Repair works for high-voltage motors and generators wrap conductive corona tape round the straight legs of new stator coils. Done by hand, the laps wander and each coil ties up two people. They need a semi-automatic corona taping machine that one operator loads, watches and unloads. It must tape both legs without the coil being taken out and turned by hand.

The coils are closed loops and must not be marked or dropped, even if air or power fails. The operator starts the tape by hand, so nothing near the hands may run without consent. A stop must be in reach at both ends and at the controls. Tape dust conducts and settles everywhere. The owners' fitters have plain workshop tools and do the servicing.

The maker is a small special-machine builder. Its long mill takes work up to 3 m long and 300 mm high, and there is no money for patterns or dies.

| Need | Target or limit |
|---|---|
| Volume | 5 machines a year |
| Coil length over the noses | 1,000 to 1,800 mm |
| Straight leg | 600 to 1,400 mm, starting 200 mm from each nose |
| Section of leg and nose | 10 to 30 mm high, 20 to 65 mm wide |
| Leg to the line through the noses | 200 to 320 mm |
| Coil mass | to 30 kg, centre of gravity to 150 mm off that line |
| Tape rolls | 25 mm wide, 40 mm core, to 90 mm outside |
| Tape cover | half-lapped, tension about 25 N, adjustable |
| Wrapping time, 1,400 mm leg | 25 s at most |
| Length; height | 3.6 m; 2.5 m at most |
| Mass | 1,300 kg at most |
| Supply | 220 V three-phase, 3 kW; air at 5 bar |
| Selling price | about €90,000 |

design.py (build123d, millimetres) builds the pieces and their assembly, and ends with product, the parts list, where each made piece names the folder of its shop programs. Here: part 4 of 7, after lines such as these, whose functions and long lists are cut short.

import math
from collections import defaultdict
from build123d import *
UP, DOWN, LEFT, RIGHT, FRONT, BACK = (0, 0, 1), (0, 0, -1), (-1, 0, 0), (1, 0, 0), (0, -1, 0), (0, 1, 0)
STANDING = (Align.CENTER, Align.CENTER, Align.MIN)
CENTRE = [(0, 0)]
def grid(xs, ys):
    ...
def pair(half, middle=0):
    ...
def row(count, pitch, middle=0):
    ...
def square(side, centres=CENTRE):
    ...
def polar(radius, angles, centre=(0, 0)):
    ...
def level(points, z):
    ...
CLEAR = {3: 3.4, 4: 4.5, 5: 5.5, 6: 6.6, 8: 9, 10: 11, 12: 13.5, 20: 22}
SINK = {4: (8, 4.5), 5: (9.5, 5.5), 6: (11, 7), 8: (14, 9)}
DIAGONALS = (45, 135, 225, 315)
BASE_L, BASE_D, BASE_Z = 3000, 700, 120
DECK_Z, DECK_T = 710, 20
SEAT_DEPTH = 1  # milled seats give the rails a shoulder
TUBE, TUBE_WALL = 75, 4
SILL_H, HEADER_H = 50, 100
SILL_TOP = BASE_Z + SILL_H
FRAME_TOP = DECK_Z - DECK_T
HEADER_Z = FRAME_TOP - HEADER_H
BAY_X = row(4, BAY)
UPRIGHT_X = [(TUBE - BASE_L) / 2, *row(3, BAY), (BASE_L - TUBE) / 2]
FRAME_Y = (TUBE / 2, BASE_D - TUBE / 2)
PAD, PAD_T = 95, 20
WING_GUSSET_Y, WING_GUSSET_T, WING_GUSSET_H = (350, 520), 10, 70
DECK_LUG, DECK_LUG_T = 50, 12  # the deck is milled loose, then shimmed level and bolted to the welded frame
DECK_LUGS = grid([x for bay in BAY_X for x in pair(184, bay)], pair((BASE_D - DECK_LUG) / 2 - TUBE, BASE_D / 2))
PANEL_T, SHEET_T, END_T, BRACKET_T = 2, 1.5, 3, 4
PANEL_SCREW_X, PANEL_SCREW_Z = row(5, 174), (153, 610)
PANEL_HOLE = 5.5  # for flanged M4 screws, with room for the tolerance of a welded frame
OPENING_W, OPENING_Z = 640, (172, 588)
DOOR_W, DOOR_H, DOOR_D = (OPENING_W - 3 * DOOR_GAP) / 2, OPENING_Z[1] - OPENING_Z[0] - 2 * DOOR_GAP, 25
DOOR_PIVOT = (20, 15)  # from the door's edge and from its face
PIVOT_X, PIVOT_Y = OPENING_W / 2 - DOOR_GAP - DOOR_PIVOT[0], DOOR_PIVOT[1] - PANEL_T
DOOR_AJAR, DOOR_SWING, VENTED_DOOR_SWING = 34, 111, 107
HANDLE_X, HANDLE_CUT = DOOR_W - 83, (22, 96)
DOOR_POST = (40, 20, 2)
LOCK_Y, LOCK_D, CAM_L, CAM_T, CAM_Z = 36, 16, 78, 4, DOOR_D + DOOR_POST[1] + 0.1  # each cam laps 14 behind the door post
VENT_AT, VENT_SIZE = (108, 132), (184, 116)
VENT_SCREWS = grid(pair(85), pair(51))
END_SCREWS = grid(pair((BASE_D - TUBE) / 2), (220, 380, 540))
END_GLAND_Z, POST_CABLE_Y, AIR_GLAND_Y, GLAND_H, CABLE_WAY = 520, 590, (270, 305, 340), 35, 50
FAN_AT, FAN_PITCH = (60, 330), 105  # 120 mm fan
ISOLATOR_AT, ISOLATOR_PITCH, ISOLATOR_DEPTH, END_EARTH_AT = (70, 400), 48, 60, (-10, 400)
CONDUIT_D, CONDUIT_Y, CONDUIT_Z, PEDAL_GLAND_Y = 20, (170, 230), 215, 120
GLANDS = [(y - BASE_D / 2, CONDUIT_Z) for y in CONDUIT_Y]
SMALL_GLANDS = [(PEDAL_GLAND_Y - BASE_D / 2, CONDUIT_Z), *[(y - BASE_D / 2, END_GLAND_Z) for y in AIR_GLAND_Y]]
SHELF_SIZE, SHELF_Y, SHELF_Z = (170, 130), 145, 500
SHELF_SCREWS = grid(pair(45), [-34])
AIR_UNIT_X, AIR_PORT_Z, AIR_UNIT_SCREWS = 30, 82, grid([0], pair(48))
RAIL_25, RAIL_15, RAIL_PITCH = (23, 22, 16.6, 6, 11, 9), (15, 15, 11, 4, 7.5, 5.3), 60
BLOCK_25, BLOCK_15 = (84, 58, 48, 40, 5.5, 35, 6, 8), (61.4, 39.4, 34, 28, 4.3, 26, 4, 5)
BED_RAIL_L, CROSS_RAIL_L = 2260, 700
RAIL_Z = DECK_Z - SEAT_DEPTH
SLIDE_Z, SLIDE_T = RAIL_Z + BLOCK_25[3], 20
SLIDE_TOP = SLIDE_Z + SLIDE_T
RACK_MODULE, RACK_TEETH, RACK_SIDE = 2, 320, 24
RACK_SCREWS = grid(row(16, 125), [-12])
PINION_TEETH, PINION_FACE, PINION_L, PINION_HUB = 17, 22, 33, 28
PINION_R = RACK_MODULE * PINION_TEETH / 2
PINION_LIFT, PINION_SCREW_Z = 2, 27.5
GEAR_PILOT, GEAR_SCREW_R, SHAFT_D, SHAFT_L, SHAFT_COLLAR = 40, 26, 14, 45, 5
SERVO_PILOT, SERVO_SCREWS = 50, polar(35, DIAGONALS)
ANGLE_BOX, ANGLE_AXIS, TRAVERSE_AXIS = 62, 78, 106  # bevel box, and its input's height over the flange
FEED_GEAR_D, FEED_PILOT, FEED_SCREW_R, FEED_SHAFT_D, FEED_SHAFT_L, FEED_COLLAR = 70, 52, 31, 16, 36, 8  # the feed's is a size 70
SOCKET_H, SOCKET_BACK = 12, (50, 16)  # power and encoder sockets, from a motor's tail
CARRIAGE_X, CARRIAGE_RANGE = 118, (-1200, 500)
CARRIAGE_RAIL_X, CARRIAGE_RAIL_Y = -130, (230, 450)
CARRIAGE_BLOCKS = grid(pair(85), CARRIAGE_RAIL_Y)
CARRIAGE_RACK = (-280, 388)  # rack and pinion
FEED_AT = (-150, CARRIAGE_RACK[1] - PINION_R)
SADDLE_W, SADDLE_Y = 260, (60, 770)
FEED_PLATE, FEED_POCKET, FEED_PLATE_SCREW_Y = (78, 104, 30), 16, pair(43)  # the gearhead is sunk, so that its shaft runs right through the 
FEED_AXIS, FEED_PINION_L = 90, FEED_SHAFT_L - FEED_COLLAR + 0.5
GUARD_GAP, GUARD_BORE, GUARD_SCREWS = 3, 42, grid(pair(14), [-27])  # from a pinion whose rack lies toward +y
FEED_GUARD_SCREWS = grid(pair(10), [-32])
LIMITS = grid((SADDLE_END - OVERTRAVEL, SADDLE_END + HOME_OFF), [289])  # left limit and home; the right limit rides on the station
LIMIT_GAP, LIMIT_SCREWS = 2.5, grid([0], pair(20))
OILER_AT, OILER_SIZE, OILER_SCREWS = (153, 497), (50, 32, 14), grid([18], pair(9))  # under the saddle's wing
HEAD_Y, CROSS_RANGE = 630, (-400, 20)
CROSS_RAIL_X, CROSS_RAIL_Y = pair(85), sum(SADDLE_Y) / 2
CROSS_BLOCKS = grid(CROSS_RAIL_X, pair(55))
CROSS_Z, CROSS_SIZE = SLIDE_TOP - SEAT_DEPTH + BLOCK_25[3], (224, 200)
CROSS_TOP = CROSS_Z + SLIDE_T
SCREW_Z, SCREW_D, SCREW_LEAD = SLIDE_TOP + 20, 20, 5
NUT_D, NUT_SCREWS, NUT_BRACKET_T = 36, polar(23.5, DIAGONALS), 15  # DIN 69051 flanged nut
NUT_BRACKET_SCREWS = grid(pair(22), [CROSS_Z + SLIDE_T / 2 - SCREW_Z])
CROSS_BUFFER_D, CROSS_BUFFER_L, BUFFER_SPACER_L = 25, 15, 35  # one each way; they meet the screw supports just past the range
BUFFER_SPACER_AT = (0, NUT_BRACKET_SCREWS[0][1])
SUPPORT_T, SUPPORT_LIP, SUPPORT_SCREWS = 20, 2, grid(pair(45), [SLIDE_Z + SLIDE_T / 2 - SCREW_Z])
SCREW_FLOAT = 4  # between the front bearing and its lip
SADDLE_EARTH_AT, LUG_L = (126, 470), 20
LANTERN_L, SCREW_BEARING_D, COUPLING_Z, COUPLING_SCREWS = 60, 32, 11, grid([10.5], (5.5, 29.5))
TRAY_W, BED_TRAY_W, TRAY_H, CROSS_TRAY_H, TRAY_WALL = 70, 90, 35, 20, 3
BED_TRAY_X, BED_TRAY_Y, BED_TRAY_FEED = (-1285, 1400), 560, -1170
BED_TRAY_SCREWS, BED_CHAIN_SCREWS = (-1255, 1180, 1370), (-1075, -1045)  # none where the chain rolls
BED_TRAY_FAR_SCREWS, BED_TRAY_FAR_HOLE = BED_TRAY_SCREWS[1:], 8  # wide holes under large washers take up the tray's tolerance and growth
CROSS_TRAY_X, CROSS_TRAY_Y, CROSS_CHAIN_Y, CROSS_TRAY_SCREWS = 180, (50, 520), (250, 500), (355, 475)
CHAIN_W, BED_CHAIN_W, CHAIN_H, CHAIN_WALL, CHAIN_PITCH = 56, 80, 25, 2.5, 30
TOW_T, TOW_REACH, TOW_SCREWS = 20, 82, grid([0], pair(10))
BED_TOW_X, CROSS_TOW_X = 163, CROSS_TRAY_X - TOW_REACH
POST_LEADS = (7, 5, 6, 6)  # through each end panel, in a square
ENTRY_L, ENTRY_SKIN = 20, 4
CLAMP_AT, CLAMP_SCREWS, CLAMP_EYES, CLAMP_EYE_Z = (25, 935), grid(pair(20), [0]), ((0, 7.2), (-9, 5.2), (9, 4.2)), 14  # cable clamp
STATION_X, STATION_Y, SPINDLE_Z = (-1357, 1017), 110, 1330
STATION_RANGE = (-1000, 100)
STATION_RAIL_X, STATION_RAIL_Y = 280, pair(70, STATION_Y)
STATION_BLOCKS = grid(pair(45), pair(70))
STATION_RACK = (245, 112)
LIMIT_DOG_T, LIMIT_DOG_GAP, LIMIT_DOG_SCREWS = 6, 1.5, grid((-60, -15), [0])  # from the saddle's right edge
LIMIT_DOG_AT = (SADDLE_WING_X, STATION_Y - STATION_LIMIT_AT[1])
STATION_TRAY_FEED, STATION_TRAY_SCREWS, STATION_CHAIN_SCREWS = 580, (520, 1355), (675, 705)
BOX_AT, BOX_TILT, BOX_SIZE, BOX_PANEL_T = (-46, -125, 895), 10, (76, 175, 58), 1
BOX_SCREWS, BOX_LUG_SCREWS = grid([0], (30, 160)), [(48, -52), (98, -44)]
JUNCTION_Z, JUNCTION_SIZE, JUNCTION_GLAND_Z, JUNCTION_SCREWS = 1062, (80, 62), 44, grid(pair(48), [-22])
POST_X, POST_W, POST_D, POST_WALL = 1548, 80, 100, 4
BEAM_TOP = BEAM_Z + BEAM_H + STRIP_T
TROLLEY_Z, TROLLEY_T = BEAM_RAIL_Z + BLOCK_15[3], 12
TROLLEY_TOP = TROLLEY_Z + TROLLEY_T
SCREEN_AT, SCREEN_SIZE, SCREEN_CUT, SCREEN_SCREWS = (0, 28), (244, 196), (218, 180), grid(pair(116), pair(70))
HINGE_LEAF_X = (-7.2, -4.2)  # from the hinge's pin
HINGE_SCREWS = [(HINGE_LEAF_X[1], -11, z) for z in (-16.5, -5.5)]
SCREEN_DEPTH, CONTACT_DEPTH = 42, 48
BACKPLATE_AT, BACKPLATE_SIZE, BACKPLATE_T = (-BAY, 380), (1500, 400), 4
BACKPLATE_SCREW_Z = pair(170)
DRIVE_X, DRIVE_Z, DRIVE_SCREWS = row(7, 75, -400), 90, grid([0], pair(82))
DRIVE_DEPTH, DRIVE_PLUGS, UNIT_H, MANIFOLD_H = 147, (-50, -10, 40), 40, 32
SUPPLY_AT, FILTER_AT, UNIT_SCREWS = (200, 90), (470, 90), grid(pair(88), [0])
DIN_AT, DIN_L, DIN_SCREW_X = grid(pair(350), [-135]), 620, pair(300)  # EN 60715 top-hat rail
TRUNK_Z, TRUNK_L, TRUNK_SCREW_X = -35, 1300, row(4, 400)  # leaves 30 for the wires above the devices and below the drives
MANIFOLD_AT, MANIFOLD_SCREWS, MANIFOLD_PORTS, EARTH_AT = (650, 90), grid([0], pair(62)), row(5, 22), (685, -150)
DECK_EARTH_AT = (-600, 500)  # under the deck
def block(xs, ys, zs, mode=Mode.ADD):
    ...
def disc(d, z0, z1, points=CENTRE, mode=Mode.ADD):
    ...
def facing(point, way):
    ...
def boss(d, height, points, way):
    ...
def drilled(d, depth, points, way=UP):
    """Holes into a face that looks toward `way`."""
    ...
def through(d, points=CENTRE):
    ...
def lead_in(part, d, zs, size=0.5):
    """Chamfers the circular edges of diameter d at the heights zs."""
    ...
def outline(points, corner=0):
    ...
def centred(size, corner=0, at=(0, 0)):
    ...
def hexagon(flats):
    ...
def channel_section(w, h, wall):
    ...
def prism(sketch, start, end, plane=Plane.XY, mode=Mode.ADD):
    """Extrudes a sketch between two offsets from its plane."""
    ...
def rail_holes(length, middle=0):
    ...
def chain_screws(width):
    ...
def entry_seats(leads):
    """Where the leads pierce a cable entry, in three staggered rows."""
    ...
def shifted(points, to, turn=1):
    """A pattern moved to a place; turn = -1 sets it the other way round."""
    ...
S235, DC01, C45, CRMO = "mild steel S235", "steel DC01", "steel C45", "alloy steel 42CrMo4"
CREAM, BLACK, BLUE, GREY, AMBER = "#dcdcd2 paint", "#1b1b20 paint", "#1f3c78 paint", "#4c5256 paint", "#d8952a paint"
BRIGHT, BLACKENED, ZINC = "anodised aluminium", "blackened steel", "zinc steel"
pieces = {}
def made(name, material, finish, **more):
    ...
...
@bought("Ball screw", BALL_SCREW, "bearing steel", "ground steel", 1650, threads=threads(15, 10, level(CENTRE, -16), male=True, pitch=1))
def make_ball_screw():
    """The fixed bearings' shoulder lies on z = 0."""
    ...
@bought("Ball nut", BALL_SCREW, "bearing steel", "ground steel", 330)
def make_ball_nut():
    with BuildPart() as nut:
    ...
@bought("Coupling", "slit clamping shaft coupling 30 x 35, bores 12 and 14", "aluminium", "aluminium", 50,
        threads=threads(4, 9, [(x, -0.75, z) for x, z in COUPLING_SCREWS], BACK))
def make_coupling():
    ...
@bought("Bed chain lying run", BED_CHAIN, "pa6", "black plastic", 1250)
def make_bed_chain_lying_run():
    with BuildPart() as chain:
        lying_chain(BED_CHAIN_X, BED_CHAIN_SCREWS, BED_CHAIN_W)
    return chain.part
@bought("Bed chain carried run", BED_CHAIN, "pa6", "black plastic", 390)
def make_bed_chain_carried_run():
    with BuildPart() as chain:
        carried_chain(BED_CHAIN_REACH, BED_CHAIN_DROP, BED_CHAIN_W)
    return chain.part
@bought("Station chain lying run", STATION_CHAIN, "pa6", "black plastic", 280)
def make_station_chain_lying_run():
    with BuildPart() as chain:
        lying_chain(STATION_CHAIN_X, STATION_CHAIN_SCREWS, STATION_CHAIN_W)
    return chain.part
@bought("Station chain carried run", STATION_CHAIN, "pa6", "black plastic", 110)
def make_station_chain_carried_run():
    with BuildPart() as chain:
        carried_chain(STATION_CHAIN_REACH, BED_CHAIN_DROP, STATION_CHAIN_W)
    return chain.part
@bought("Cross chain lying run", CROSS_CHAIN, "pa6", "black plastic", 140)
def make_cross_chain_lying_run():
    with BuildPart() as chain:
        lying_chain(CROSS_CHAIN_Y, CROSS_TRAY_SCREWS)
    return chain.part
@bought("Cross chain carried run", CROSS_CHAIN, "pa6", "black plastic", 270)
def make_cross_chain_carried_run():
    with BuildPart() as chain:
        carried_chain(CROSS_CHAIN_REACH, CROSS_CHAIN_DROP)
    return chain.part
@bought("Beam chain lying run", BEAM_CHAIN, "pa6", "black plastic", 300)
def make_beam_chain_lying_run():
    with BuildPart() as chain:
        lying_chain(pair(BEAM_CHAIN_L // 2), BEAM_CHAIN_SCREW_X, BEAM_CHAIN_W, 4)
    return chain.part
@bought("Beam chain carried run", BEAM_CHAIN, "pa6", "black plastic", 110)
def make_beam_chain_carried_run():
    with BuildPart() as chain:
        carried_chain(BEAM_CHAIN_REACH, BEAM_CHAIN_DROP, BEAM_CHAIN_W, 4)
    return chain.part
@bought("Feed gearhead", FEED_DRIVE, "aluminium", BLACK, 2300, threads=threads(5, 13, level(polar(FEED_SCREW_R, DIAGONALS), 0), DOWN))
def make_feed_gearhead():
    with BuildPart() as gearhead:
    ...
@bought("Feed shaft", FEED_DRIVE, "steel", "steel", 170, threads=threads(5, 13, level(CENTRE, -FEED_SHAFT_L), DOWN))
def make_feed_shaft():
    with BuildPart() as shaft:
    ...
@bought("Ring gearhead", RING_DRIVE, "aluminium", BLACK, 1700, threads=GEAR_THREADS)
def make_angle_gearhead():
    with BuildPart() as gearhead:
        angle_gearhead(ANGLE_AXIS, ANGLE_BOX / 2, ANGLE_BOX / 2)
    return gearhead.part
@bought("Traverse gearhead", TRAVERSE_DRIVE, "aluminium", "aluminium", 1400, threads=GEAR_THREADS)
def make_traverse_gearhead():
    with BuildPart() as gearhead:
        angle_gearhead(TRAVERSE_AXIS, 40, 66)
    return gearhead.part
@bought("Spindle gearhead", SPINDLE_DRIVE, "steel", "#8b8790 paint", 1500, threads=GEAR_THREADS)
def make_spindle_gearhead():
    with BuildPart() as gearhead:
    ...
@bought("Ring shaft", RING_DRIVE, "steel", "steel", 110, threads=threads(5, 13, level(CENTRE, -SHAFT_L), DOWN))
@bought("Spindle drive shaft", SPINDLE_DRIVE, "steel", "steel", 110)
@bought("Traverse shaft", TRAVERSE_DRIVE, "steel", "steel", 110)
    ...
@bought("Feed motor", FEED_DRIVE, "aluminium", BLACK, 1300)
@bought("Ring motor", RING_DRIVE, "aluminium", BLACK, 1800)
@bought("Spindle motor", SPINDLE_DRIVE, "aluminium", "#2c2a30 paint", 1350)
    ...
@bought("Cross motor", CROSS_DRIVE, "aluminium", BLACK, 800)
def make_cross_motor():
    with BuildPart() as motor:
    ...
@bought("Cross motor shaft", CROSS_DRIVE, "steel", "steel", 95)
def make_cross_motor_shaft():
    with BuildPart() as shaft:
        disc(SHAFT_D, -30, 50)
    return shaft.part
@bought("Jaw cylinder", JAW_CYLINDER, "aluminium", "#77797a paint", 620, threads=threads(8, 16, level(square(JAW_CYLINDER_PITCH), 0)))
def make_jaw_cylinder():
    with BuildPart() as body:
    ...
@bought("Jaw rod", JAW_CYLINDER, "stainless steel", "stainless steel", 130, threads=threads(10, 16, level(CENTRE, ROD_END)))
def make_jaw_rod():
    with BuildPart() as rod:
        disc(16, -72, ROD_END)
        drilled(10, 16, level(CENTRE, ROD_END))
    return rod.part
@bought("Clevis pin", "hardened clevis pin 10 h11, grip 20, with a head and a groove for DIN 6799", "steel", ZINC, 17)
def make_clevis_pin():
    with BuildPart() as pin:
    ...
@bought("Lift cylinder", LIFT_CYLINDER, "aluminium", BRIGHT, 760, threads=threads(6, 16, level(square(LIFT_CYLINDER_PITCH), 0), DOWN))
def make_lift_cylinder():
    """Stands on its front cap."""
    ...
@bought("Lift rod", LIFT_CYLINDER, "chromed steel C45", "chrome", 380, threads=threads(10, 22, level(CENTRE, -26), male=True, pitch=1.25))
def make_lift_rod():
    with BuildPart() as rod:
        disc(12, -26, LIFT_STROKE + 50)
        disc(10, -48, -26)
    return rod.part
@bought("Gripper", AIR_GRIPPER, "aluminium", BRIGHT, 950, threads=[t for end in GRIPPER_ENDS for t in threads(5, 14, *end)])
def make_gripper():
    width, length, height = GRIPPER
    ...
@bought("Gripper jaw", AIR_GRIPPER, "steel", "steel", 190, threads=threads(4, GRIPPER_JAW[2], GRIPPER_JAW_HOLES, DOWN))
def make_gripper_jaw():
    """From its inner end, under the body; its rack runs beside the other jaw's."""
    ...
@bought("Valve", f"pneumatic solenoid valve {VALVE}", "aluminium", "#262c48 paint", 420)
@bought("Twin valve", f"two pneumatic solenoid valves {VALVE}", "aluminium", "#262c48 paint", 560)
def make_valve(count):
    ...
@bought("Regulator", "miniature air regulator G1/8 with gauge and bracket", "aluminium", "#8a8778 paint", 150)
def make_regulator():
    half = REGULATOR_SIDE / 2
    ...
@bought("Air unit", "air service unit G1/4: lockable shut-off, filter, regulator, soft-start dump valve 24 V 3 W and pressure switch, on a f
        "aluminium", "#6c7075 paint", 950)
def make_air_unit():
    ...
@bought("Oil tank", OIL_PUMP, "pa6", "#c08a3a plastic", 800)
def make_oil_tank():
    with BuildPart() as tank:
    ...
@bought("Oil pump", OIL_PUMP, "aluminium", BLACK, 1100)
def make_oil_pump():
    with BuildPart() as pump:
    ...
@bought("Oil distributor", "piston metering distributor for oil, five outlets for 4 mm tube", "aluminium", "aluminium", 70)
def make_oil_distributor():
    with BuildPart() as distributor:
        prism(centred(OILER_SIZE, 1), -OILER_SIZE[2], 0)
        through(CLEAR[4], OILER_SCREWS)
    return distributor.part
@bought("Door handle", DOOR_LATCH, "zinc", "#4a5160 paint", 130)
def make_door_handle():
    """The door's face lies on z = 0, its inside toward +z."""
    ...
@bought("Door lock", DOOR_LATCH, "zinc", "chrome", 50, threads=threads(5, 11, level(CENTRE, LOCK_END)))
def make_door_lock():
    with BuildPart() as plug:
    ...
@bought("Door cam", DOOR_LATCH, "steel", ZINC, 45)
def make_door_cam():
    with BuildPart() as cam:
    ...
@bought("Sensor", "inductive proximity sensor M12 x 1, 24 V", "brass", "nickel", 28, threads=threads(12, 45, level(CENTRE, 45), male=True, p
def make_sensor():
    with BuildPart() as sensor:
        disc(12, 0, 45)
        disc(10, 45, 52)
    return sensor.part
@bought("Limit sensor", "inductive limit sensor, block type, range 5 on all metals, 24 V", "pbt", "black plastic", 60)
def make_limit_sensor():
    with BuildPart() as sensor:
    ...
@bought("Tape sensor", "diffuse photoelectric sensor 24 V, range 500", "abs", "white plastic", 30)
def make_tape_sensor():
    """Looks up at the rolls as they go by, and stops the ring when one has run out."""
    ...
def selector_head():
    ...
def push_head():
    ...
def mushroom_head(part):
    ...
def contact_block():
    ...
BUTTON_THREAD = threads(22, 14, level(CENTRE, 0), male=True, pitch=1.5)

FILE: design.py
CONTROL_STATION = "three-way control station 24 V: selector, push button and emergency stop 2 NC"


@bought("Selector", "panel selector switch 22 mm, 2 positions, 24 V", "pa6", "black plastic", 40, threads=BUTTON_THREAD)
def make_selector():
    with BuildPart() as switch:
        selector_head()
        contact_block()
    return switch.part


@bought("Push button", "industrial push button 22 mm, 24 V", "pa6", "#b8202c plastic", 35, threads=BUTTON_THREAD)
def make_push_button():
    with BuildPart() as button:
        push_head()
        contact_block()
    return button.part


@bought("Emergency stop", "one-piece emergency stop switch 22 mm, mushroom 40, 2 NC, 24 V", "pa6", "#c8202c plastic", 55, threads=BUTTON_THREAD)
def make_emergency_stop():
    with BuildPart() as button:
        mushroom_head(button)
        contact_block()
    return button.part


@bought("Button box", CONTROL_STATION, "abs", "#d9a62e plastic", 260, threads=threads(4, 10, level(BOX_SCREWS, 0), DOWN))
def make_button_box():
    middle = (0, BOX_SIZE[1] / 2 + 7)
    with BuildPart() as box:
        prism(centred(BOX_SIZE, 7, middle), 0, 38)
        prism(centred((BOX_SIZE[0] - 2, BOX_SIZE[1] - 2), 6, middle), 38, 39)
        prism(centred(BOX_SIZE, 7, middle), 39, BOX_SIZE[2])
        fillet(box.edges().group_by(Axis.Z)[-1], 3)
        prism(centred((46, BOX_SIZE[1] - 16), 3, middle), BOX_SIZE[2], BOX_SIZE[2] + BOX_PANEL_T)
        corners = grid(pair(BOX_SIZE[0] / 2 - 9), pair(BOX_SIZE[1] / 2 - 9, middle[1]))
        drilled(8, 4, level(corners, BOX_SIZE[2]))
        disc(6, BOX_SIZE[2] - 4, BOX_SIZE[2] - 1.5, corners)  # the lid's screws
        boss(20, 22, [(0, 7, 28)], FRONT)  # gland
        drilled(4, 10, level(BOX_SCREWS, 0), DOWN)
    return box.part


@bought("Box selector", CONTROL_STATION, "pa6", "black plastic", 40)
def make_box_selector():
    with BuildPart() as switch:
        selector_head()
    return switch.part


@bought("Box button", CONTROL_STATION, "pa6", "#b8202c plastic", 35)
def make_box_button():
    with BuildPart() as button:
        push_head()
    return button.part


@bought("Box emergency stop", CONTROL_STATION, "pa6", "#c8202c plastic", 55)
def make_box_emergency_stop():
    with BuildPart() as button:
        mushroom_head(button)
    return button.part


TOUCHSCREEN = "touchscreen operator panel 10 inch, 24 V 12 W"


@bought("Touchscreen", TOUCHSCREEN, "abs", "#aeb0b6 plastic", 1300, threads=threads(3, 7, level(SCREEN_SCREWS, 0), DOWN))
def make_touchscreen():
    with BuildPart() as panel:
        prism(centred(SCREEN_SIZE, 5), 0, 8)
        prism(centred([side - 1 for side in SCREEN_CUT], 1), -SCREEN_DEPTH, 0)
        block(pair(102), pair(77), (6, 8), Mode.SUBTRACT)
        drilled(3, 7, level(SCREEN_SCREWS, 0), DOWN)
    return panel.part


@bought("Screen glass", TOUCHSCREEN, "glass", "#8f94b4 plastic", 125)
def make_screen_glass():
    with BuildPart() as glass:
        block(pair(101.5), pair(76.5), (6, 7.5))
    return glass.part


LID_HINGE = "bullet hinge 10 x 50, one half to weld on and one to screw on"


@bought("Hinge pin half", LID_HINGE, S235, CREAM, 26)
def make_hinge_pin_half():
    with BuildPart() as half:
        disc(9.6, -25, 0)
        lead_in(half, 9.6, [-25], 2)
        disc(6, 0, 16)
        block((HINGE_LEAF_X[0], 0), (-5, -1), (-22, 0))
        block(HINGE_LEAF_X, (-17, -1), (-22, 0))
        drilled(CLEAR[4], 3, HINGE_SCREWS, RIGHT)
    return half.part


@bought("Hinge socket half", LID_HINGE, S235, CREAM, 12)
def make_hinge_socket_half():
    with BuildPart() as half:
        disc(9.6, 0, 25)
        lead_in(half, 9.6, [25], 2)
        block((-5, 0), (0, 5), (0, 22))
        disc(6.1, 0, 17, mode=Mode.SUBTRACT)
    return half.part


FOOT_SWITCH = "die-cast safety treadle switch with a hood, three positions (off, on, off), two channels, 24 V"


@bought("Pedal", FOOT_SWITCH, "aluminium", "#5d6070 paint", 600)
def make_pedal():
    with BuildPart() as pedal:
        prism(centred((132, 170), 8), 0, 8)
        prism(outline([(-70, 8), (78, 8), (78, 45), (40, 45), (-70, 26)]), *pair(40), Plane.YZ)
    return pedal.part


@bought("Pedal guard", FOOT_SWITCH, "aluminium", "#e09a32 paint", 350)
def make_pedal_guard():
    with BuildPart() as guard:
        prism(outline([(20, 8), (82, 8), (82, 95), (-70, 128), (-70, 120), (20, 80)]), *pair(64), Plane.YZ)
        prism(outline([(-70, 8), (79, 8), (79, 92), (-70, 125)]), *pair(61), Plane.YZ, Mode.SUBTRACT)
        drilled(14, 3, [(0, 82, 24)], BACK)
    return guard.part


def gland_body(d, thread, flats, height, bore):
    disc(d, -thread, 0)
    prism(hexagon(flats), 0, height / 4)
    disc(flats - 1, height / 4, height)
    through(bore)


@bought("Gland", "conduit gland M32 x 1.5 for conduit 20, with a strain relief for the cables in it", "pa6", "grey plastic", 30,
        threads=threads(32, 10, level(CENTRE, 0), male=True, pitch=1.5))
def make_gland():
    with BuildPart() as gland:
        gland_body(32, 10, 36, GLAND_H, CONDUIT_D + 0.2)
    return gland.part


@bought("Small gland", "nylon dome gland M12 x 1.5 that grips 3.5 to 7", "pa6", "grey plastic", 4, threads=threads(12, 8, level(CENTRE, 0), male=True, pitch=1.5))
def make_small_gland():
    with BuildPart() as gland:
        gland_body(12, 8, 15, 21, 6.2)
    return gland.part


@bought("Mains plug", "industrial plug IEC 60309, 3 poles and earth, 220 V 16 A", "pa6", "blue plastic", 160)
def make_mains_plug():
    with BuildPart() as plug:
        Cone(16, 30, 40, align=STANDING)
        disc(60, 40, 100)
        disc(49, 100, 136)
        disc(44, 102, 136, mode=Mode.SUBTRACT)
        disc(5, 102, 130, polar(13, DIAGONALS))
    return plug.part


@bought("Cable clamp", "strain relief cable clamp for three cables", "pa6", "black plastic", 8)
def make_cable_clamp():
    with BuildPart() as clamp:
        block(pair(26), pair(6), (0, 3))
        block(pair(15), pair(6), (0, 21))
        for x, d in CLAMP_EYES:
            drilled(d, 12, [(x, 6, CLAMP_EYE_Z)], BACK)
        through(CLEAR[4], CLAMP_SCREWS)
    return clamp.part


@bought("Junction box", "junction box 80 x 80 x 62 with terminals and glands", "abs", "#8d969c plastic", 220)
def make_junction_box():
    side, depth = JUNCTION_SIZE
    with BuildPart() as box:
        block(pair(side / 2 + 15), pair(10, JUNCTION_SCREWS[0][1]), (0, 4))
        prism(centred((side, side), 5), 0, depth - 9)
        prism(centred((side - 2, side - 2), 4), depth - 9, depth - 8)
        prism(centred((side, side), 5), depth - 8, depth)
        for way in (LEFT, RIGHT):
            boss(16, 12, [(way[0] * side / 2, 0, JUNCTION_GLAND_Z)], way)
        through(CLEAR[5], JUNCTION_SCREWS)
    return box.part


@bought("Panel grommet", "membrane grommet for a 44 hole in 3 mm sheet, pierced for each lead", "rubber", "black rubber", 10)
def make_panel_grommet():
    """Its membrane lies in the middle of the sheet, so that the grommet, turned over, serves the other end."""
    with BuildPart() as grommet:
        disc(44, 0, END_T)
        disc(48, -2, 0)
        disc(48, END_T, END_T + 2)
        for zs in ((-2, 0.5), (END_T - 0.5, END_T + 2)):
            disc(38, *zs, mode=Mode.SUBTRACT)
        for d, (u, v) in zip(POST_LEADS, square(8)):
            through(d, [(v, -u)])
    return grommet.part


@bought("Cable sleeve", "ribbed rubber sleeve grommet for a 50 hole, 20 long", "rubber", "black rubber", 14)
def make_cable_sleeve():
    with BuildPart() as sleeve:
        disc(CABLE_WAY, -ENTRY_L, 0)
        disc(CABLE_WAY + 6, 0, 2)
        for z in (-16, -9):
            disc(CABLE_WAY + 0.6, z, z + 2)
        through(CABLE_WAY - 6)
    return sleeve.part


CABLE_ENTRY = "membrane cable entry IP65 for a 50 hole, pierced for each lead"

@bought("Left cable entry", CABLE_ENTRY, "rubber", "black rubber", 20)
@bought("Right cable entry", CABLE_ENTRY, "rubber", "black rubber", 20)
@bought("Bed cable entry", CABLE_ENTRY, "rubber", "black rubber", 20)
def make_cable_entry(leads):
    """Grips each lead, and keeps tape dust out of the cabinet."""
    with BuildPart() as entry:
        add(make_cable_sleeve())
        disc(CABLE_WAY, -ENTRY_L, ENTRY_SKIN - ENTRY_L)
        for d, seat in zip(leads, entry_seats(leads)):
            through(d, [seat])
    return entry.part


@bought("Fan", "filter fan 120 x 120, 24 V 5 W, blowing inward, with finger guard", "pbt", "grey plastic", 320)
def make_fan():
    with BuildPart() as fan:
        prism(centred((124, 124), 6), 0, 4)
        disc(118, 4, 30)
        disc(112, 0, 27, mode=Mode.SUBTRACT)
        disc(40, 4, 27)
        for y in row(9, 10):
            half = math.sqrt(52 ** 2 - y * y) - 3
            for xs in ((-half, -22), (22, half)):
                block(xs, pair(2.5, y), (27, 30), Mode.SUBTRACT)
        through(CLEAR[4], square(FAN_PITCH))
    return fan.part


@bought("Isolator", "lockable main switch 3-pole 220 V 25 A, with an earth terminal, plate 64 x 64", "pa6", "#c8202c plastic", 190)
def make_isolator():
    with BuildPart() as switch:
        prism(centred((64, 64), 4), 0, 4)
        disc(45, -ISOLATOR_DEPTH, 16)
        prism(centred((12, 44), 3), 16, 34)
        through(CLEAR[4], square(ISOLATOR_PITCH))
    return switch.part


@made("Backplate", "galvanised steel DX51D", ZINC)
def make_backplate():
    with BuildPart() as plate:
        prism(centred(BACKPLATE_SIZE, 4), 0, BACKPLATE_T)
        through(PANEL_HOLE, grid([x - BACKPLATE_AT[0] for x in UPRIGHT_X[:3]], BACKPLATE_SCREW_Z))
        through(4, [p for x in DRIVE_X for p in shifted(DRIVE_SCREWS, (x, DRIVE_Z))])
        through(4, [*shifted(UNIT_SCREWS, SUPPLY_AT), *shifted(UNIT_SCREWS, FILTER_AT), *shifted(MANIFOLD_SCREWS, MANIFOLD_AT), *grid(TRUNK_SCREW_X, [TRUNK_Z])])
        through(4, [(x + end, z) for x, z in DIN_AT for end in DIN_SCREW_X])
        through(6, [EARTH_AT])
    return plate.part


@bought("Servo drive", "servo amplifier 220 V, to 400 W, 2.8 A, 8.5 A peak, safe torque off", "abs", "#2b2b2e plastic", 900)
def make_servo_drive():
    with BuildPart() as drive:
        block(pair(22), pair(90), (0, 4))
        block(pair(22), pair(74), (0, DRIVE_DEPTH - SOCKET_H))
        for y in DRIVE_PLUGS:
            block(pair(8), pair(14, y), (0, DRIVE_DEPTH))
        through(CLEAR[5], DRIVE_SCREWS)
    return drive.part


@bought("Power supply", "enclosed power supply 24 V 150 W, 6.5 A", "aluminium", "aluminium", 600)
@bought("Mains filter", "three-phase mains filter 220 V 16 A", "aluminium", "aluminium", 900)
def make_cased_unit():
    with BuildPart() as unit:
        block(pair(96), pair(20), (0, 4))
        block(pair(80), pair(48), (0, UNIT_H))
        through(CLEAR[5], UNIT_SCREWS)
    return unit.part


@bought("Earth lug", "crimp ring lug M6 for a 4 mm2 earth wire", "copper", "tin", 2)
def make_earth_lug():
    with BuildPart() as lug:
        disc(12, 0, 1)
        block(pair(2), (0, LUG_L), (0, 1))
        boss(5.6, 10, [(0, LUG_L, 3)], FRONT)
        through(6.4)
    return lug.part


@bought("Air manifold", "push-in air distributor, five ports for 6 mm tube", "aluminium", "aluminium", 140)
def make_air_manifold():
    with BuildPart() as manifold:
        block(pair(11), pair(69), (0, 4))
        block(pair(11), pair(55), (0, 22))
        disc(12, 22, MANIFOLD_H, grid([0], MANIFOLD_PORTS))
        through(CLEAR[5], MANIFOLD_SCREWS)
    return manifold.part


@bought("Top hat rail", "top-hat rail EN 60715, 35 x 7.5", "steel", ZINC, 190)
def make_top_hat_rail():
    side = [(13.5, 0), (13.5, 6.5), (17.5, 6.5), (17.5, 7.5), (12.5, 7.5), (12.5, 1)]
    with BuildPart() as rail:
        prism(outline([*side, *[(-x, y) for x, y in reversed(side)]]), *pair(DIN_L / 2), Plane.YZ)
        through(CLEAR[5], grid(DIN_SCREW_X, [0]))
    return rail.part


@bought("Trunking", "slotted wiring duct 40 x 60", "pvc", "grey plastic", 520)
def make_trunking():
    with BuildPart() as duct:
        prism(channel_section(40, 60, 2), *pair(TRUNK_L / 2), Plane.YZ)
        with Locations(*[(x, 0, 40) for x in row(33, 37.5)]):
            Box(10, 40, 50, mode=Mode.SUBTRACT)
        through(CLEAR[5], grid(TRUNK_SCREW_X, [0]))
    return duct.part


@bought("PLC", "PLC 24 V 20 W with seven-axis motion, input and output modules, rail clip", "abs", "#3a3a3e plastic", 1200)
@bought("Safety relay", "two-channel safety relay 24 V 3 W with seven safety contacts, rail clip", "abs", "#d9b62e plastic", 350)
@bought("Pedal relay", "two-channel safety relay 24 V 2 W with cross-fault detection, undelayed contacts and contacts with 0.3 s off-delay, rail clip", "abs", "#d9b62e plastic", 200)
@bought("Drive breaker", "circuit breaker 3-pole 6 A, rail clip", "abs", "white plastic", 350)
@bought("Fuse terminals", "row of ten fuse terminals 24 V, with 5 x 20 fuses of 1 and 2 A, rail clip", "pa6", "grey plastic", 150)
@bought("Breaker", "circuit breaker 3-pole 16 A, rail clip", "abs", "white plastic", 350)
@bought("Control breaker", "circuit breaker 2-pole 4 A, rail clip", "abs", "white plastic", 230)
@bought("Contactor", "contactor 3-pole 18 A, coil 24 V 3 W, rail clip", "abs", "grey plastic", 480)
@bought("Terminals", "terminal block row, 24 ways, 20 A, rail clip", "pa6", "grey plastic", 260)
def make_rail_device(width, height, depth):
    with BuildPart() as device:
        block(pair(width / 2), pair(height / 2), (4, 0.7 * depth))
        block(pair(width / 2), pair(0.3 * height), (4, depth))
        block(pair(width), pair(17.5), (6.5, 7.5), Mode.SUBTRACT)
        block(pair(width), pair(16.5), (4, 6.5), Mode.SUBTRACT)
    return device.part


# ---------------------------------------------------------------- putting it together

places, bodies = defaultdict(list), defaultdict(list, frame=[])
order, joins, joints, stops, couples, loops, drives, cables = [], [], [], [], [], [], [], []
ON_FRONT, ON_SIDE = Location(Plane.XZ), Location(Plane.YZ)  # stand a plate up, its +z to the front or to the right
SCREW_KINDS = {"Cap": "ISO4762", "Button": "ISO7380", "Flange": "flanged button head socket screw"}

class Bench:
    """Records each copy's place, its body and its step of assembly, in a frame of reference."""

    def __init__(self, steps, frame=Location(), body="frame"):
        self.steps, self.frame, self.body = steps, frame, body

    def at(self, place=Location(), body=None):
        return Bench(self.steps, self.frame * place, body or self.body)

    def aside(self, place=Location(), body=None):
        return Bench([], self.frame * place, body or self.body)

    def point(self, p=(0, 0, 0)):
        return [round(c, 3) for c in (self.frame * Pos(*p)).position]

    def way(self, v=UP):
        return [round(c, 6) for c in (self.frame * Pos(*v)).position - self.frame.position]

    def lay(self, name, place=Location(), **joined):
        places[name].append(self.frame * place)
        copy = f"{name}-{len(places[name])}"
        bodies[self.body].append(copy)
        for kind, others in joined.items():
            joins.extend([copy, other, kind] for other in ([others] if isinstance(others, str) else others))
        return copy

    def fit(self, copies, way=UP, travel=100):
        self.steps.append({"put": copies, "from": self.way(way), "travel": travel} if self.steps else {"put": copies})
        return copies

    def put(self, name, place=Location(), way=UP, travel=100, **joined):
        return self.fit([self.lay(name, place, **joined)], way, travel)[0]

    def spread(self, name, spots, way=UP, travel=100, **joined):
        return self.fit([self.lay(name, spot, **joined) for spot in spots], way, travel)

    def mount(self, name, group, way=UP, travel=200):
        self.steps.append({"group": name, "steps": group.steps})
        self.fit(["@" + name], way, travel)

    def screws(self, d, length, points, way=UP, head="Cap", travel=None):
        name = f"{head} screw M{d}x{length}"
        pieces[name] = {"bought": f"{SCREW_KINDS[head]} M{d}x{length}", "finish": BLACKENED}
        if head == "Flange":
            pieces[name].update(material="steel", grams=0.7 + length / 10, threads=threads(d, length, level(CENTRE, 0), male=True))
        return self.spread(name, [facing(p, way) for p in points], way, travel or length + 15)

    def reach_in(self, *moves):
        """The last step comes by these moves, listed from its place outward."""
        self.steps[-1] = {"put": self.steps[-1]["put"], "path": [list(move) for move in moves]}

    def clinch(self, d, points, way, sheet):
        """Presses nuts into the face of a sheet that looks toward `way`."""
        self.spread(f"Clinch nut M{d}", [facing(p, way) for p in points], way, 10, press=sheet)

    def joint(self, name, kind, p=(0, 0, 0), axis=UP, **more):
        """A joint on this body; it moves the body of the same name."""
        joints.append({"name": name, "type": kind, "on": self.body, "moves": name, "at": self.point(p), "axis": self.way(axis), **more})
        return self.at(body=name)


def bearing(size, inner, outer, place, way=UP, travel=60, **joined):
    """Both rings go in together, each on its own body; the joins are the outer ring's."""
    return outer.fit([inner.lay(f"Bearing {size} inner", place), outer.lay(f"Bearing {size} outer", place, **joined)], way, travel)


def fit_rail(bench, name, size, length, slide, block_x, turns=(180, 0)):
    """A rail is screwed down, and its blocks run on from the end, with their lubrication ports outward unless they are turned."""
    bench.put(name)
    bench.screws(size[3], 25 if size is RAIL_25 else 16, [(x, 0, size[1] - size[5]) for x in rail_holes(length)])
    return [bench.at(body=slide).put("Guide block", Pos(x, 0, 0) * Rot(0, 0, turn), RIGHT, length / 2 - x + 60) for x, turn in zip(block_x, turns)]


def fit_rack(bench):
    rack = bench.put("Rack")
    bench.screws(6, 25, level(RACK_SCREWS, RACK_SIDE - SINK[6][1]))
    return rack


def fit_earth(bench, sheet=None, thickness=0):
    """A lug on a toothed washer that bites through the paint: under a screw in a plate, or under a nut on a stud that is clinched into a sheet."""
    if sheet:
        bench.put("Earth stud", Pos(0, 0, -thickness), DOWN, 20, press=sheet)
    bench.put("Earth lock washer")
    bench.put("Earth lug", Pos(0, 0, 0.7))
    if sheet:
        bench.put("Earth nut", Pos(0, 0, 1.7))
    else:
        bench.screws(6, 12, level(CENTRE, 1.7))


def meshing(run, toward):
    """The turn of a pinion that stands `run` along its rack and has it in the direction `toward`."""
    return Rot(0, 0, toward - math.degrees(run / PINION_R))


def angle_motor(axis, roll):
    """A motor's place on a right-angle gearhead; unrolled, its sockets look away from the flange."""
    return Location(Plane(origin=(ANGLE_BOX / 2, 0, axis), x_dir=BACK, z_dir=RIGHT)) * Rot(0, 0, roll)


def fit_pinion(rotor, z):
    pinion = rotor.put("Rack pinion", Pos(0, 0, z), DOWN)
    rotor.put("Set screw", facing((PINION_HUB / 2, 0, z + PINION_SCREW_Z), RIGHT), RIGHT, 5.5)  # on the key, with thread locker
    return pinion


def fit_traverse_drive(bench, name, turn, motor_at, run):
    """A gear motor takes its pinion and goes onto a trolley's plate, and a guard goes under it; the origin is the middle of its flange."""
    unit, floor = bench.aside(), BEAM_TOP - TROLLEY_TOP
    rotor = unit.joint(name, "hinge").at(meshing(run, -90))
    case = unit.at(Rot(0, 0, turn))
    gearhead, _, shaft = unit.fit([case.lay("Traverse gearhead"), case.lay("Traverse motor", motor_at), rotor.lay("Traverse shaft")])
    pinion = fit_pinion(rotor, -SHAFT_COLLAR - PINION_L)
    bench.mount(f"{name} drive", unit)
    bench.screws(5, 16, level(polar(GEAR_SCREW_R, DIAGONALS), SINK[5][1] - TROLLEY_T), DOWN)
    under = bench.at(Rot(0, 0, 180))
    under.put("Traverse guard", Pos(0, 0, -TROLLEY_T), DOWN)
    under.screws(4, 25, level(GUARD_SCREWS, floor + GUARD_GAP + SINK[4][1]), DOWN)
    return pinion, case.at(motor_at), [gearhead, shaft]


shop = Bench(order)
motors = {}


def build_frame():
    sides = [Pos(0, FRAME_Y[0], 0), Pos(0, FRAME_Y[1], 0) * Rot(0, 0, 180)]
    sills = [shop.put("Sill", sides[0] * Pos(0, 0, BASE_Z))]
    ties = shop.spread("Lower tie", [Pos(x, BASE_D / 2, BASE_Z + SILL_H / 2) * ON_FRONT for x in UPRIGHT_X], weld=sills)
    sills.append(shop.put("Sill", sides[1] * Pos(0, 0, BASE_Z), BACK, weld=ties))
    uprights = []
    for sill, y in zip(sills, FRAME_Y):
        shop.spread("Foot pad", [Pos(x, y, BASE_Z - PAD_T) for x in UPRIGHT_X], DOWN, 30, weld=sill)
        uprights.append(shop.spread("Upright", [Pos(x, y, SILL_TOP) * Rot(0, 0, 180 * (y < TUBE)) for x in UPRIGHT_X], weld=sill))
    shop.put("Floor sheet", Pos(0, BASE_D / 2, SILL_TOP), UP, 450, weld=sills)
    headers = [shop.put("Header", side * Pos(0, 0, HEADER_Z), weld=below) for side, below in zip(sides, uprights)]
    ties = shop.spread("Upper tie", [Pos(x, BASE_D / 2, FRAME_TOP - TUBE / 2) * ON_FRONT for x in UPRIGHT_X], weld=headers)
    shop.spread("Door post", [Pos(bay, DOOR_D - PANEL_T + DOOR_POST[1] / 2, SILL_TOP) for bay in BAY_X], FRONT, weld=[sills[0], headers[0]])
    for k, header in enumerate(headers):
        shop.spread("Deck lug", [Pos(*p, FRAME_TOP - DECK_LUG_T) for p in DECK_LUGS[k::2]], weld=header)
    top = shop.aside(Pos(0, 0, FRAME_TOP))
    deck = top.put("Deck")
    for name, way, tie in (("Left wing", LEFT, ties[0]), ("Right wing", RIGHT, ties[-1])):
        end = Pos(way[0] * BASE_L / 2, 0, 0)
        shop.spread("Wing gusset", [end * Pos(0, y, FRAME_TOP) * Rot(0, 0, 90 - 90 * way[0]) * ON_FRONT for y in WING_GUSSET_Y], way, 130, weld=tie)
        top.put(name, end, way, weld=deck)
    for x, plate in zip(pair(POST_X), ("Left wing-1", "Right wing-1")):
        top.put("Cable sleeve", facing((x, POST_CABLE_Y, 0), DOWN), DOWN, 30, press=plate)
    top.put("Left cable entry", Pos(*DECK_FEEDS[0], DECK_T), UP, 30, press=deck)
    fit_earth(top.at(Pos(*DECK_EARTH_AT) * Rot(180, 0, 0)))
    shop.mount("deck", top)
    seats, through_the_bays = level(DECK_LUGS, FRAME_TOP - DECK_LUG_T - 2), ((0, 0, -300), (0, -BASE_D, 0))
    shop.spread("Large washer M8", [Pos(*p) for p in seats])
    shop.reach_in(*through_the_bays)
    shop.screws(8, 25, seats, DOWN)
    shop.reach_in(*through_the_bays)
    feet = grid(UPRIGHT_X, FRAME_Y)
    shop.spread("Foot nut", [Pos(x, y, BASE_Z - PAD_T - 18) for x, y in feet], DOWN, 30)
    shop.spread("Levelling foot", [Pos(x, y, 0) for x, y in feet], DOWN, 80)


panel = shop.at(Pos(BACKPLATE_AT[0], BASE_D - TUBE, BACKPLATE_AT[1]) * ON_FRONT * Pos(0, 0, BACKPLATE_T))
RAIL_DEVICES = [(0, "PLC", -160), (0, "Safety relay", 0), (0, "Pedal relay", 42), (0, "Fuse terminals", 95), (0, "Terminals", 210),
                *[(1, "Drive breaker", x) for x in row(3, 60, -200)],
                (1, "Terminals", -25), (1, "Contactor", 85), (1, "Contactor", 140), (1, "Breaker", 210), (1, "Control breaker", 265)]  # rail, device, place along the rail


def build_control_gear():
    plate = panel.put("Backplate", Pos(0, 0, -BACKPLATE_T), LEFT, 1600)
    panel.screws(4, 8, level(grid([x - BACKPLATE_AT[0] for x in UPRIGHT_X[:3]], BACKPLATE_SCREW_Z), 0), head="Flange")
    panel.spread("Top hat rail", [Pos(x, z) for x, z in DIN_AT])
    panel.screws(4, 6, [(x + end, z, 1) for x, z in DIN_AT for end in DIN_SCREW_X], head="Flange")
    for rail, name, x in RAIL_DEVICES:
        panel.put(name, Pos(DIN_AT[rail][0] + x, DIN_AT[rail][1]), RIGHT, DIN_L / 2 - x + (135 if name == "PLC" else 80), clamp=f"Top hat rail-{rail + 1}")
    fit_earth(panel.at(Pos(*EARTH_AT)), plate, BACKPLATE_T)
    panel.put("Trunking", Pos(0, TRUNK_Z), LEFT, 1500)
    panel.screws(4, 6, [(x, TRUNK_Z, 2) for x in TRUNK_SCREW_X], head="Flange", travel=80)
    panel.spread("Servo drive", [Pos(x, DRIVE_Z) for x in DRIVE_X])
    panel.put("Power supply", Pos(*SUPPLY_AT))
    panel.put("Mains filter", Pos(*FILTER_AT))
    ears = [*[p for x in DRIVE_X for p in shifted(DRIVE_SCREWS, (x, DRIVE_Z))], *shifted(UNIT_SCREWS, SUPPLY_AT), *shifted(UNIT_SCREWS, FILTER_AT)]
    panel.put("Air manifold", Pos(*MANIFOLD_AT))
    panel.screws(4, 8, level([*ears, *shifted(MANIFOLD_SCREWS, MANIFOLD_AT)], 4), head="Flange", travel=160)


left_end = shop.at(Pos(-BASE_L / 2, BASE_D / 2, 0) * Rot(0, 0, 180) * ON_SIDE)
right_end = shop.at(Pos(BASE_L / 2, BASE_D / 2, 0) * ON_SIDE)
air_unit = shop.at(Pos(BASE_L / 2 + END_T + AIR_UNIT_X, SHELF_Y, SHELF_Z))


def build_door(number, bay, hand, post):
    """hand 1 swings on its left edge, -1 on its right."""
    ajar, unlocked = (DOOR_AJAR, 90) if number == 1 else (0, 0)
    pivot = shop.at(Pos(bay - hand * PIVOT_X, PIVOT_Y, sum(OPENING_Z) / 2))
    reach = (HEADER_Z - SILL_TOP) / 2
    name = f"door {number}"
    swing = pivot.joint(name, "hinge", axis=(0, 0, -hand), range=[-ajar, (VENTED_DOOR_SWING if ajar else DOOR_SWING) - ajar],
                        after={f"{name} lock": 90 - unlocked}, holds_by="hand")
    leaf = swing.aside(Rot(0, 0, -hand * ajar) * Rot(0, 90 - 90 * hand, 0) * Rot(-90, 0, 0) * Pos(-DOOR_PIVOT[0], 0, -DOOR_PIVOT[1]))
    door = leaf.put("Vented door" if ajar else "Door")
    handle = leaf.lay("Door handle", Pos(HANDLE_X, 0) * Rot(0, 0, 90 + 90 * hand), snap=door)
    lock = leaf.at(Pos(HANDLE_X, -hand * LOCK_Y)).joint(f"{name} lock", "hinge", axis=(0, 0, hand), range=[-unlocked, 90 - unlocked],
                                                        holds_by=[f"Door lock-{number}", handle]).at(Rot(0, 0, unlocked))
    leaf.fit([handle, lock.lay("Door lock")], DOWN, 60)
    if ajar:
        vent = leaf.at(Pos(VENT_AT[0], -VENT_AT[1], -SHEET_T))
        vent.clinch(3, level(VENT_SCREWS, 2 * SHEET_T), UP, door)
        vent.put("Vent panel", way=DOWN)
        vent.screws(3, 5, level(VENT_SCREWS, 0), DOWN)
        vent.put("Filter mat", Pos(0, 0, 2 * SHEET_T), glue=door)
    pivot.put("Pivot washer", Pos(0, 0, 0.1 - reach), UP, 20)
    pivot.mount(name, leaf, (*polar(1, [-ajar or -90])[0], 0), 100)
    from_the_end = ((0, 200, 0), (BASE_L, 0, 0))
    for piece, way in (("Lower pivot", UP), ("Upper pivot", DOWN)):
        pivot.put(piece, facing((0, 0, -way[2] * reach), way))
        shop.reach_in((0, 0, 40 * way[2]), *from_the_end)
    behind, inward = Bench(order, lock.frame, lock.body), [40 * c for c in lock.way()]
    behind.put("Door cam", Pos(0, 0, CAM_Z))
    shop.reach_in(inward, *from_the_end)
    behind.screws(5, 10, level(CENTRE, CAM_Z + CAM_T), head="Button")
    shop.reach_in(inward, *from_the_end)
    stops.append({"joint": name, "at": -ajar, "between": [door, post]})


def build_cabinet():
    for k, bay in enumerate(BAY_X):
        front, rear = shop.at(Pos(bay, 0, 0) * ON_FRONT), shop.at(Pos(bay, BASE_D, 0) * Rot(0, 0, 180) * ON_FRONT)
        front.put("Surround")
        front.screws(4, 8, level(grid(PANEL_SCREW_X, PANEL_SCREW_Z), PANEL_T), head="Flange")
        build_door(2 * k + 1, bay, 1, f"Door post-{k + 1}")
        build_door(2 * k + 2, bay, -1, f"Door post-{k + 1}")
        rear.put("Rear panel")
        rear.screws(4, 8, level(grid(PANEL_SCREW_X[::2], PANEL_SCREW_Z), PANEL_T), head="Flange")
    shelf_screws = shifted(SHELF_SCREWS, (SHELF_Y - BASE_D / 2, SHELF_Z))
    for end, name, side in ((left_end, "Left end panel", -1), (right_end, "Right end panel", 1)):
        fitted = end.aside()
        sheet = fitted.put(name)
        unit, at, pitch = ("Fan", FAN_AT, FAN_PITCH) if end is left_end else ("Isolator", ISOLATOR_AT, ISOLATOR_PITCH)
        fitted.clinch(4, level(square(pitch, [at]), 0), DOWN, sheet)
        fitted.put(unit, Pos(*at, END_T))
        fitted.screws(4, 10, level(square(pitch, [at]), END_T + 4), head="Button", travel=45)
        if end is right_end:
            fit_earth(fitted.at(Pos(*END_EARTH_AT) * Rot(180, 0, 0)), sheet, END_T)
            fitted.clinch(6, level(shelf_screws, 0), DOWN, sheet)
            for gland, spots, nut in (("Gland", GLANDS, 6), ("Small gland", SMALL_GLANDS, 5)):
                fitted.spread(gland, [Pos(*p, END_T) for p in spots], UP, 30)
                fitted.spread(f"{gland} nut", [Pos(*p, -nut) for p in spots], DOWN, 30)
        fitted.put("Panel grommet", Pos(side * (POST_CABLE_Y - BASE_D / 2), END_GLAND_Z, END_T / 2) * Rot(0, 90 - 90 * side, 0) * Pos(0, 0, -END_T / 2), UP, 20)
        end.mount(name.lower(), fitted)
        end.screws(4, 8, level(END_SCREWS, END_T), head="Flange")
    shop.put("Shelf", Pos(BASE_L / 2 + END_T, SHELF_Y, SHELF_Z) * Rot(180, 0, 0), RIGHT)
    right_end.screws(6, 12, level(shelf_screws, END_T + BRACKET_T), head="Button")
    air_unit.put("Air unit", way=RIGHT, travel=150)
    air_unit.screws(4, 8, level(AIR_UNIT_SCREWS, 3), head="Button")
    pump = shop.at(Pos(*PUMP_AT, DECK_Z))
    pump.put("Drip tray")
    pump.fit([pump.lay("Oil tank", Pos(0, 0, SHEET_T)), pump.lay("Oil pump", Pos(0, 0, SHEET_T + 85))])
    pump.screws(5, 16, level(PUMP_SCREWS, SHEET_T + 3), travel=220)


def build_bed():
    station_blocks = []
    for y in STATION_RAIL_Y:
        spots = pair(STATION_BLOCKS[-1][0], STATION_X[1] - STATION_RAIL_X)
        station_blocks += fit_rail(shop.at(Pos(STATION_RAIL_X, y, RAIL_Z)), "Bed rail", RAIL_25, BED_RAIL_L, "station", spots)
    for y in CARRIAGE_RAIL_Y:
        spots = pair(CARRIAGE_BLOCKS[-1][0], CARRIAGE_X - CARRIAGE_RAIL_X)
        fit_rail(shop.at(Pos(CARRIAGE_RAIL_X, y, RAIL_Z)), "Bed rail", RAIL_25, BED_RAIL_L, "carriage", spots, (0, 180))
    racks = [fit_rack(shop.at(Pos(*at, DECK_Z) * Rot(0, 0, 180))) for at in (CARRIAGE_RACK, STATION_RACK)]
    buffers = shop.spread("Buffer", [Pos(*p, DECK_Z) for p in BUFFERS])
    stops.extend({"joint": "station", "at": end, "between": list(two)} for end, *two in zip(STATION_RANGE, station_blocks, buffers))
    shop.spread("Limit sensor", [Pos(*p, DECK_Z) for p in LIMITS])
    shop.screws(5, 12, [q for p in LIMITS for q in level(shifted(LIMIT_SCREWS, p), DECK_Z + 4)], travel=50)
    for name, entry, (feed, y), tray_x, far_x, chain_x in (("Bed", "Bed", DECK_FEEDS[2], BED_TRAY_SCREWS[:1], BED_TRAY_FAR_SCREWS, BED_CHAIN_SCREWS),
                                                           ("Station", "Right", DECK_FEEDS[1], STATION_TRAY_SCREWS, (), STATION_CHAIN_SCREWS)):
        floor = shop.at(Pos(0, y, DECK_Z + TRAY_WALL))
        floor.put(f"{name} tray", Pos(0, 0, -TRAY_WALL))
        floor.screws(5, 12, level(grid(tray_x, [0]), 0), head="Button", travel=60)
        if far_x:
            floor.spread("Large washer M5", [Pos(x, 0) for x in far_x], travel=60)
            floor.screws(5, 12, level(grid(far_x, [0]), 1.5), head="Button", travel=60)
        floor.put(f"{entry} cable entry", Pos(feed, 0), press="Deck-1")
        floor.put(f"{name} chain lying run")
        floor.screws(5, 16, level(grid(chain_x, [0]), CHAIN_WALL), head="Button", travel=60)
    return racks


def fit_carried_chain(bench, name, turn):
    bench.put("Tow plate")
    bench.screws(5, 35, level(TOW_SCREWS, TOW_T))
    end = bench.at(Pos(TOW_REACH, 0, TOW_T) * Rot(0, 0, turn))
    end.put(name)
    end.screws(5, 10, level(chain_screws(CHAIN_W), CHAIN_WALL), head="Button", travel=40)


def build_feed(seat, rack):
    """The gear motor takes its pinion and goes into the feed plate, and a guard goes under it; the origin is the middle of its flange."""
    floor, end = FEED_POCKET - FEED_PLATE[2], -FEED_COLLAR - FEED_PINION_L
    feed = seat.aside()
    feed.put("Feed plate", Pos(0, 0, floor))
    unit = feed.aside()
    rotor = unit.joint("feed pinion", "hinge").at(meshing(CARRIAGE_RACK[0] - CARRIAGE_X - FEED_AT[0], 90))
    case = unit.at(Rot(0, 0, 90))
    motors["feed"] = case.at(angle_motor(FEED_AXIS, -90))
    gearhead, _, shaft = unit.fit([case.lay("Feed gearhead"), motors["feed"].lay("Feed motor"), rotor.lay("Feed shaft")])
    pinion = rotor.put("Feed pinion", Pos(0, 0, end), DOWN)
    rotor.put("Large washer M5", Pos(0, 0, end - 1.5), DOWN)
    rotor.screws(5, 12, level(CENTRE, end - 1.5), DOWN, "Button")  # with thread locker
    feed.mount("feed drive", unit)
    feed.screws(5, 20, level(polar(FEED_SCREW_R, DIAGONALS), floor + SINK[5][1]), DOWN)
    feed.put("Feed guard", Pos(0, 0, floor), DOWN)
    feed.screws(4, 30, level(FEED_GUARD_SCREWS, floor - FEED_GUARD_H + SINK[4][1]), DOWN)
    seat.mount("feed unit", feed)
    seat.screws(8, 90, [(-FEED_PLATE[0] / 2, y, FEED_POCKET - SLIDE_T / 2) for y in FEED_PLATE_SCREW_Y], LEFT)
    couples.append({"follows": "feed pinion", "drive": "carriage", "ratio": math.degrees(1 / PINION_R), "between": [pinion, rack]})
    drives.append({"joint": "carriage", "by": [gearhead, shaft], "rated": 700, "peak": 2000, "speed": 300, "brake": False})


def build_carriage(rack):
    carriage = shop.joint("carriage", "slide", (CARRIAGE_X, CARRIAGE_RAIL_Y[0], SLIDE_Z), RIGHT, range=list(CARRIAGE_RANGE)).at(Pos(CARRIAGE_X, 0, 0))
    under = carriage.aside(Pos(0, 0, SLIDE_Z))
    under.put("Saddle")
    under.put("Oil distributor", Pos(*OILER_AT), DOWN)
    under.screws(4, 25, level(shifted(OILER_SCREWS, OILER_AT), -OILER_SIZE[2]), DOWN)
    dog = under.at(Pos(*LIMIT_DOG_AT, -LIMIT_DOG_GAP))
    dog.spread("Large washer M5", [Pos(*p) for p in LIMIT_DOG_SCREWS], DOWN)
    dog.put("Limit dog", Pos(0, 0, -LIMIT_DOG_T), DOWN)
    dog.screws(5, 20, level(LIMIT_DOG_SCREWS, -LIMIT_DOG_T), DOWN)
    carriage.mount("saddle", under)
    carriage.screws(6, 20, level(square(BLOCK_25[5], CARRIAGE_BLOCKS), SLIDE_TOP - SINK[6][1]))
    build_feed(carriage.at(Pos(*FEED_AT, SLIDE_TOP - FEED_POCKET)), rack)
    fit_earth(carriage.at(Pos(*SADDLE_EARTH_AT, SLIDE_TOP)))
    fit_carried_chain(carriage.at(Pos(BED_TOW_X, BED_TRAY_Y, SLIDE_TOP)), "Bed chain carried run", 0)
    side = carriage.at(Pos(CROSS_TRAY_X, 0, SLIDE_TOP) * Rot(0, 0, 90))
    side.put("Cross tray")
    side.put("Cross chain lying run", Pos(0, 0, TRAY_WALL))
    side.screws(5, 16, [(x, 0, TRAY_WALL + CHAIN_WALL) for x in CROSS_TRAY_SCREWS], head="Button", travel=60)
    return carriage


def build_cross_slide(carriage):
    cross = carriage.joint("cross slide", "slide", (CROSS_RAIL_X[0], HEAD_Y, CROSS_Z), BACK, range=list(CROSS_RANGE)).at(Pos(0, HEAD_Y, 0))
    for x in CROSS_RAIL_X:
        spots = pair(CROSS_BLOCKS[-1][1], HEAD_Y - CROSS_RAIL_Y)
        fit_rail(carriage.at(Pos(x, CROSS_RAIL_Y, SLIDE_TOP - SEAT_DEPTH) * Rot(0, 0, 90)), "Cross rail", RAIL_25, CROSS_RAIL_L, "cross slide", spots)
    rear = carriage.at(Pos(0, SADDLE_Y[1], SCREW_Z) * Rot(0, 0, 180) * ON_FRONT)  # its +z looks to the back
    rotor = rear.joint("cross screw", "hinge")
    front_at = Pos(0, 0, SADDLE_Y[0] - SADDLE_Y[1] - SUPPORT_T)
    table = cross.aside()
    table.put("Cross plate", Pos(0, 0, CROSS_Z))
    edge = table.at(Pos(0, -CROSS_SIZE[1] / 2, SCREW_Z) * ON_FRONT)
    edge.put("Nut bracket")
    edge.screws(6, 30, level(NUT_BRACKET_SCREWS, NUT_BRACKET_T))

    # The nut stays on its screw, which stands with its rear shoulder on the anvil while the floating bearing is pressed on by its inner ring
    press = rotor.aside()
    screw, nut = press.fit([press.lay("Ball screw", facing((0, 0, SUPPORT_LIP), DOWN)), edge.lay("Ball nut", Pos(0, 0, NUT_BRACKET_T))])
    inner, _ = bearing(6002, press, press.at(body=rear.body), front_at * Pos(0, 0, SUPPORT_LIP + SCREW_FLOAT), DOWN)
    joins.append([inner, screw, "press"])
    edge.mount("ball screw", press, UP, 400)
    edge.screws(6, 20, level(NUT_SCREWS, NUT_BRACKET_T + 10))
    edge.put("Buffer spacer", Pos(*BUFFER_SPACER_AT, NUT_BRACKET_T), UP, 30)
    edge.put("Cross buffer", Pos(*BUFFER_SPACER_AT, NUT_BRACKET_T + BUFFER_SPACER_L), UP, 30)
    table.put("Cross buffer", facing((0, CROSS_SIZE[1] / 2, CROSS_Z + SLIDE_T / 2), BACK), BACK, 30)
    cross.mount("cross table", table)
    cross.screws(6, 20, level(square(BLOCK_25[5], CROSS_BLOCKS), CROSS_TOP - SINK[6][1]))

    rear.put("Screw support")
    rear.screws(8, 35, level(SUPPORT_SCREWS, SUPPORT_T))
    for z in (SUPPORT_LIP, SUPPORT_LIP + 9):
        bearing(6002, rotor, rear, Pos(0, 0, z))
    rotor.put("Screw lock nut", facing((0, 0, SUPPORT_T + 5), DOWN))
    rear.put("Motor lantern", Pos(0, 0, SUPPORT_T))
    collar = rotor.aside(Pos(0, 0, SUPPORT_T + COUPLING_Z))
    coupling = collar.put("Coupling", clamp=screw)
    collar.screws(4, 12, [(x, 4, z) for x, z in COUPLING_SCREWS], BACK)
    rotor.mount("coupling", collar)
    flange_at = Pos(0, 0, SUPPORT_T + LANTERN_L) * Rot(0, 0, 90)
    by = rear.fit([rear.lay("Cross motor", flange_at), rotor.lay("Cross motor shaft", flange_at, clamp=coupling)])
    rear.screws(5, 80, level(SERVO_SCREWS, SUPPORT_T + LANTERN_L + 8), travel=190)
    motors["cross"] = rear.at(flange_at)
    front = rear.at(front_at)
    front.put("Screw support", way=DOWN)
    front.screws(8, 35, level(SUPPORT_SCREWS, 0), DOWN)
    couples.append({"follows": "cross screw", "drive": "cross slide", "ratio": -360 / SCREW_LEAD, "between": [screw, nut], "unit": True})
    drives.append({"joint": "cross slide", "by": by, "rated": 700, "peak": 2000, "speed": 200, "brake": False})
    fit_carried_chain(cross.at(Pos(CROSS_TOW_X, 0, CROSS_TOP)), "Cross chain carried run", -90)
    return cross
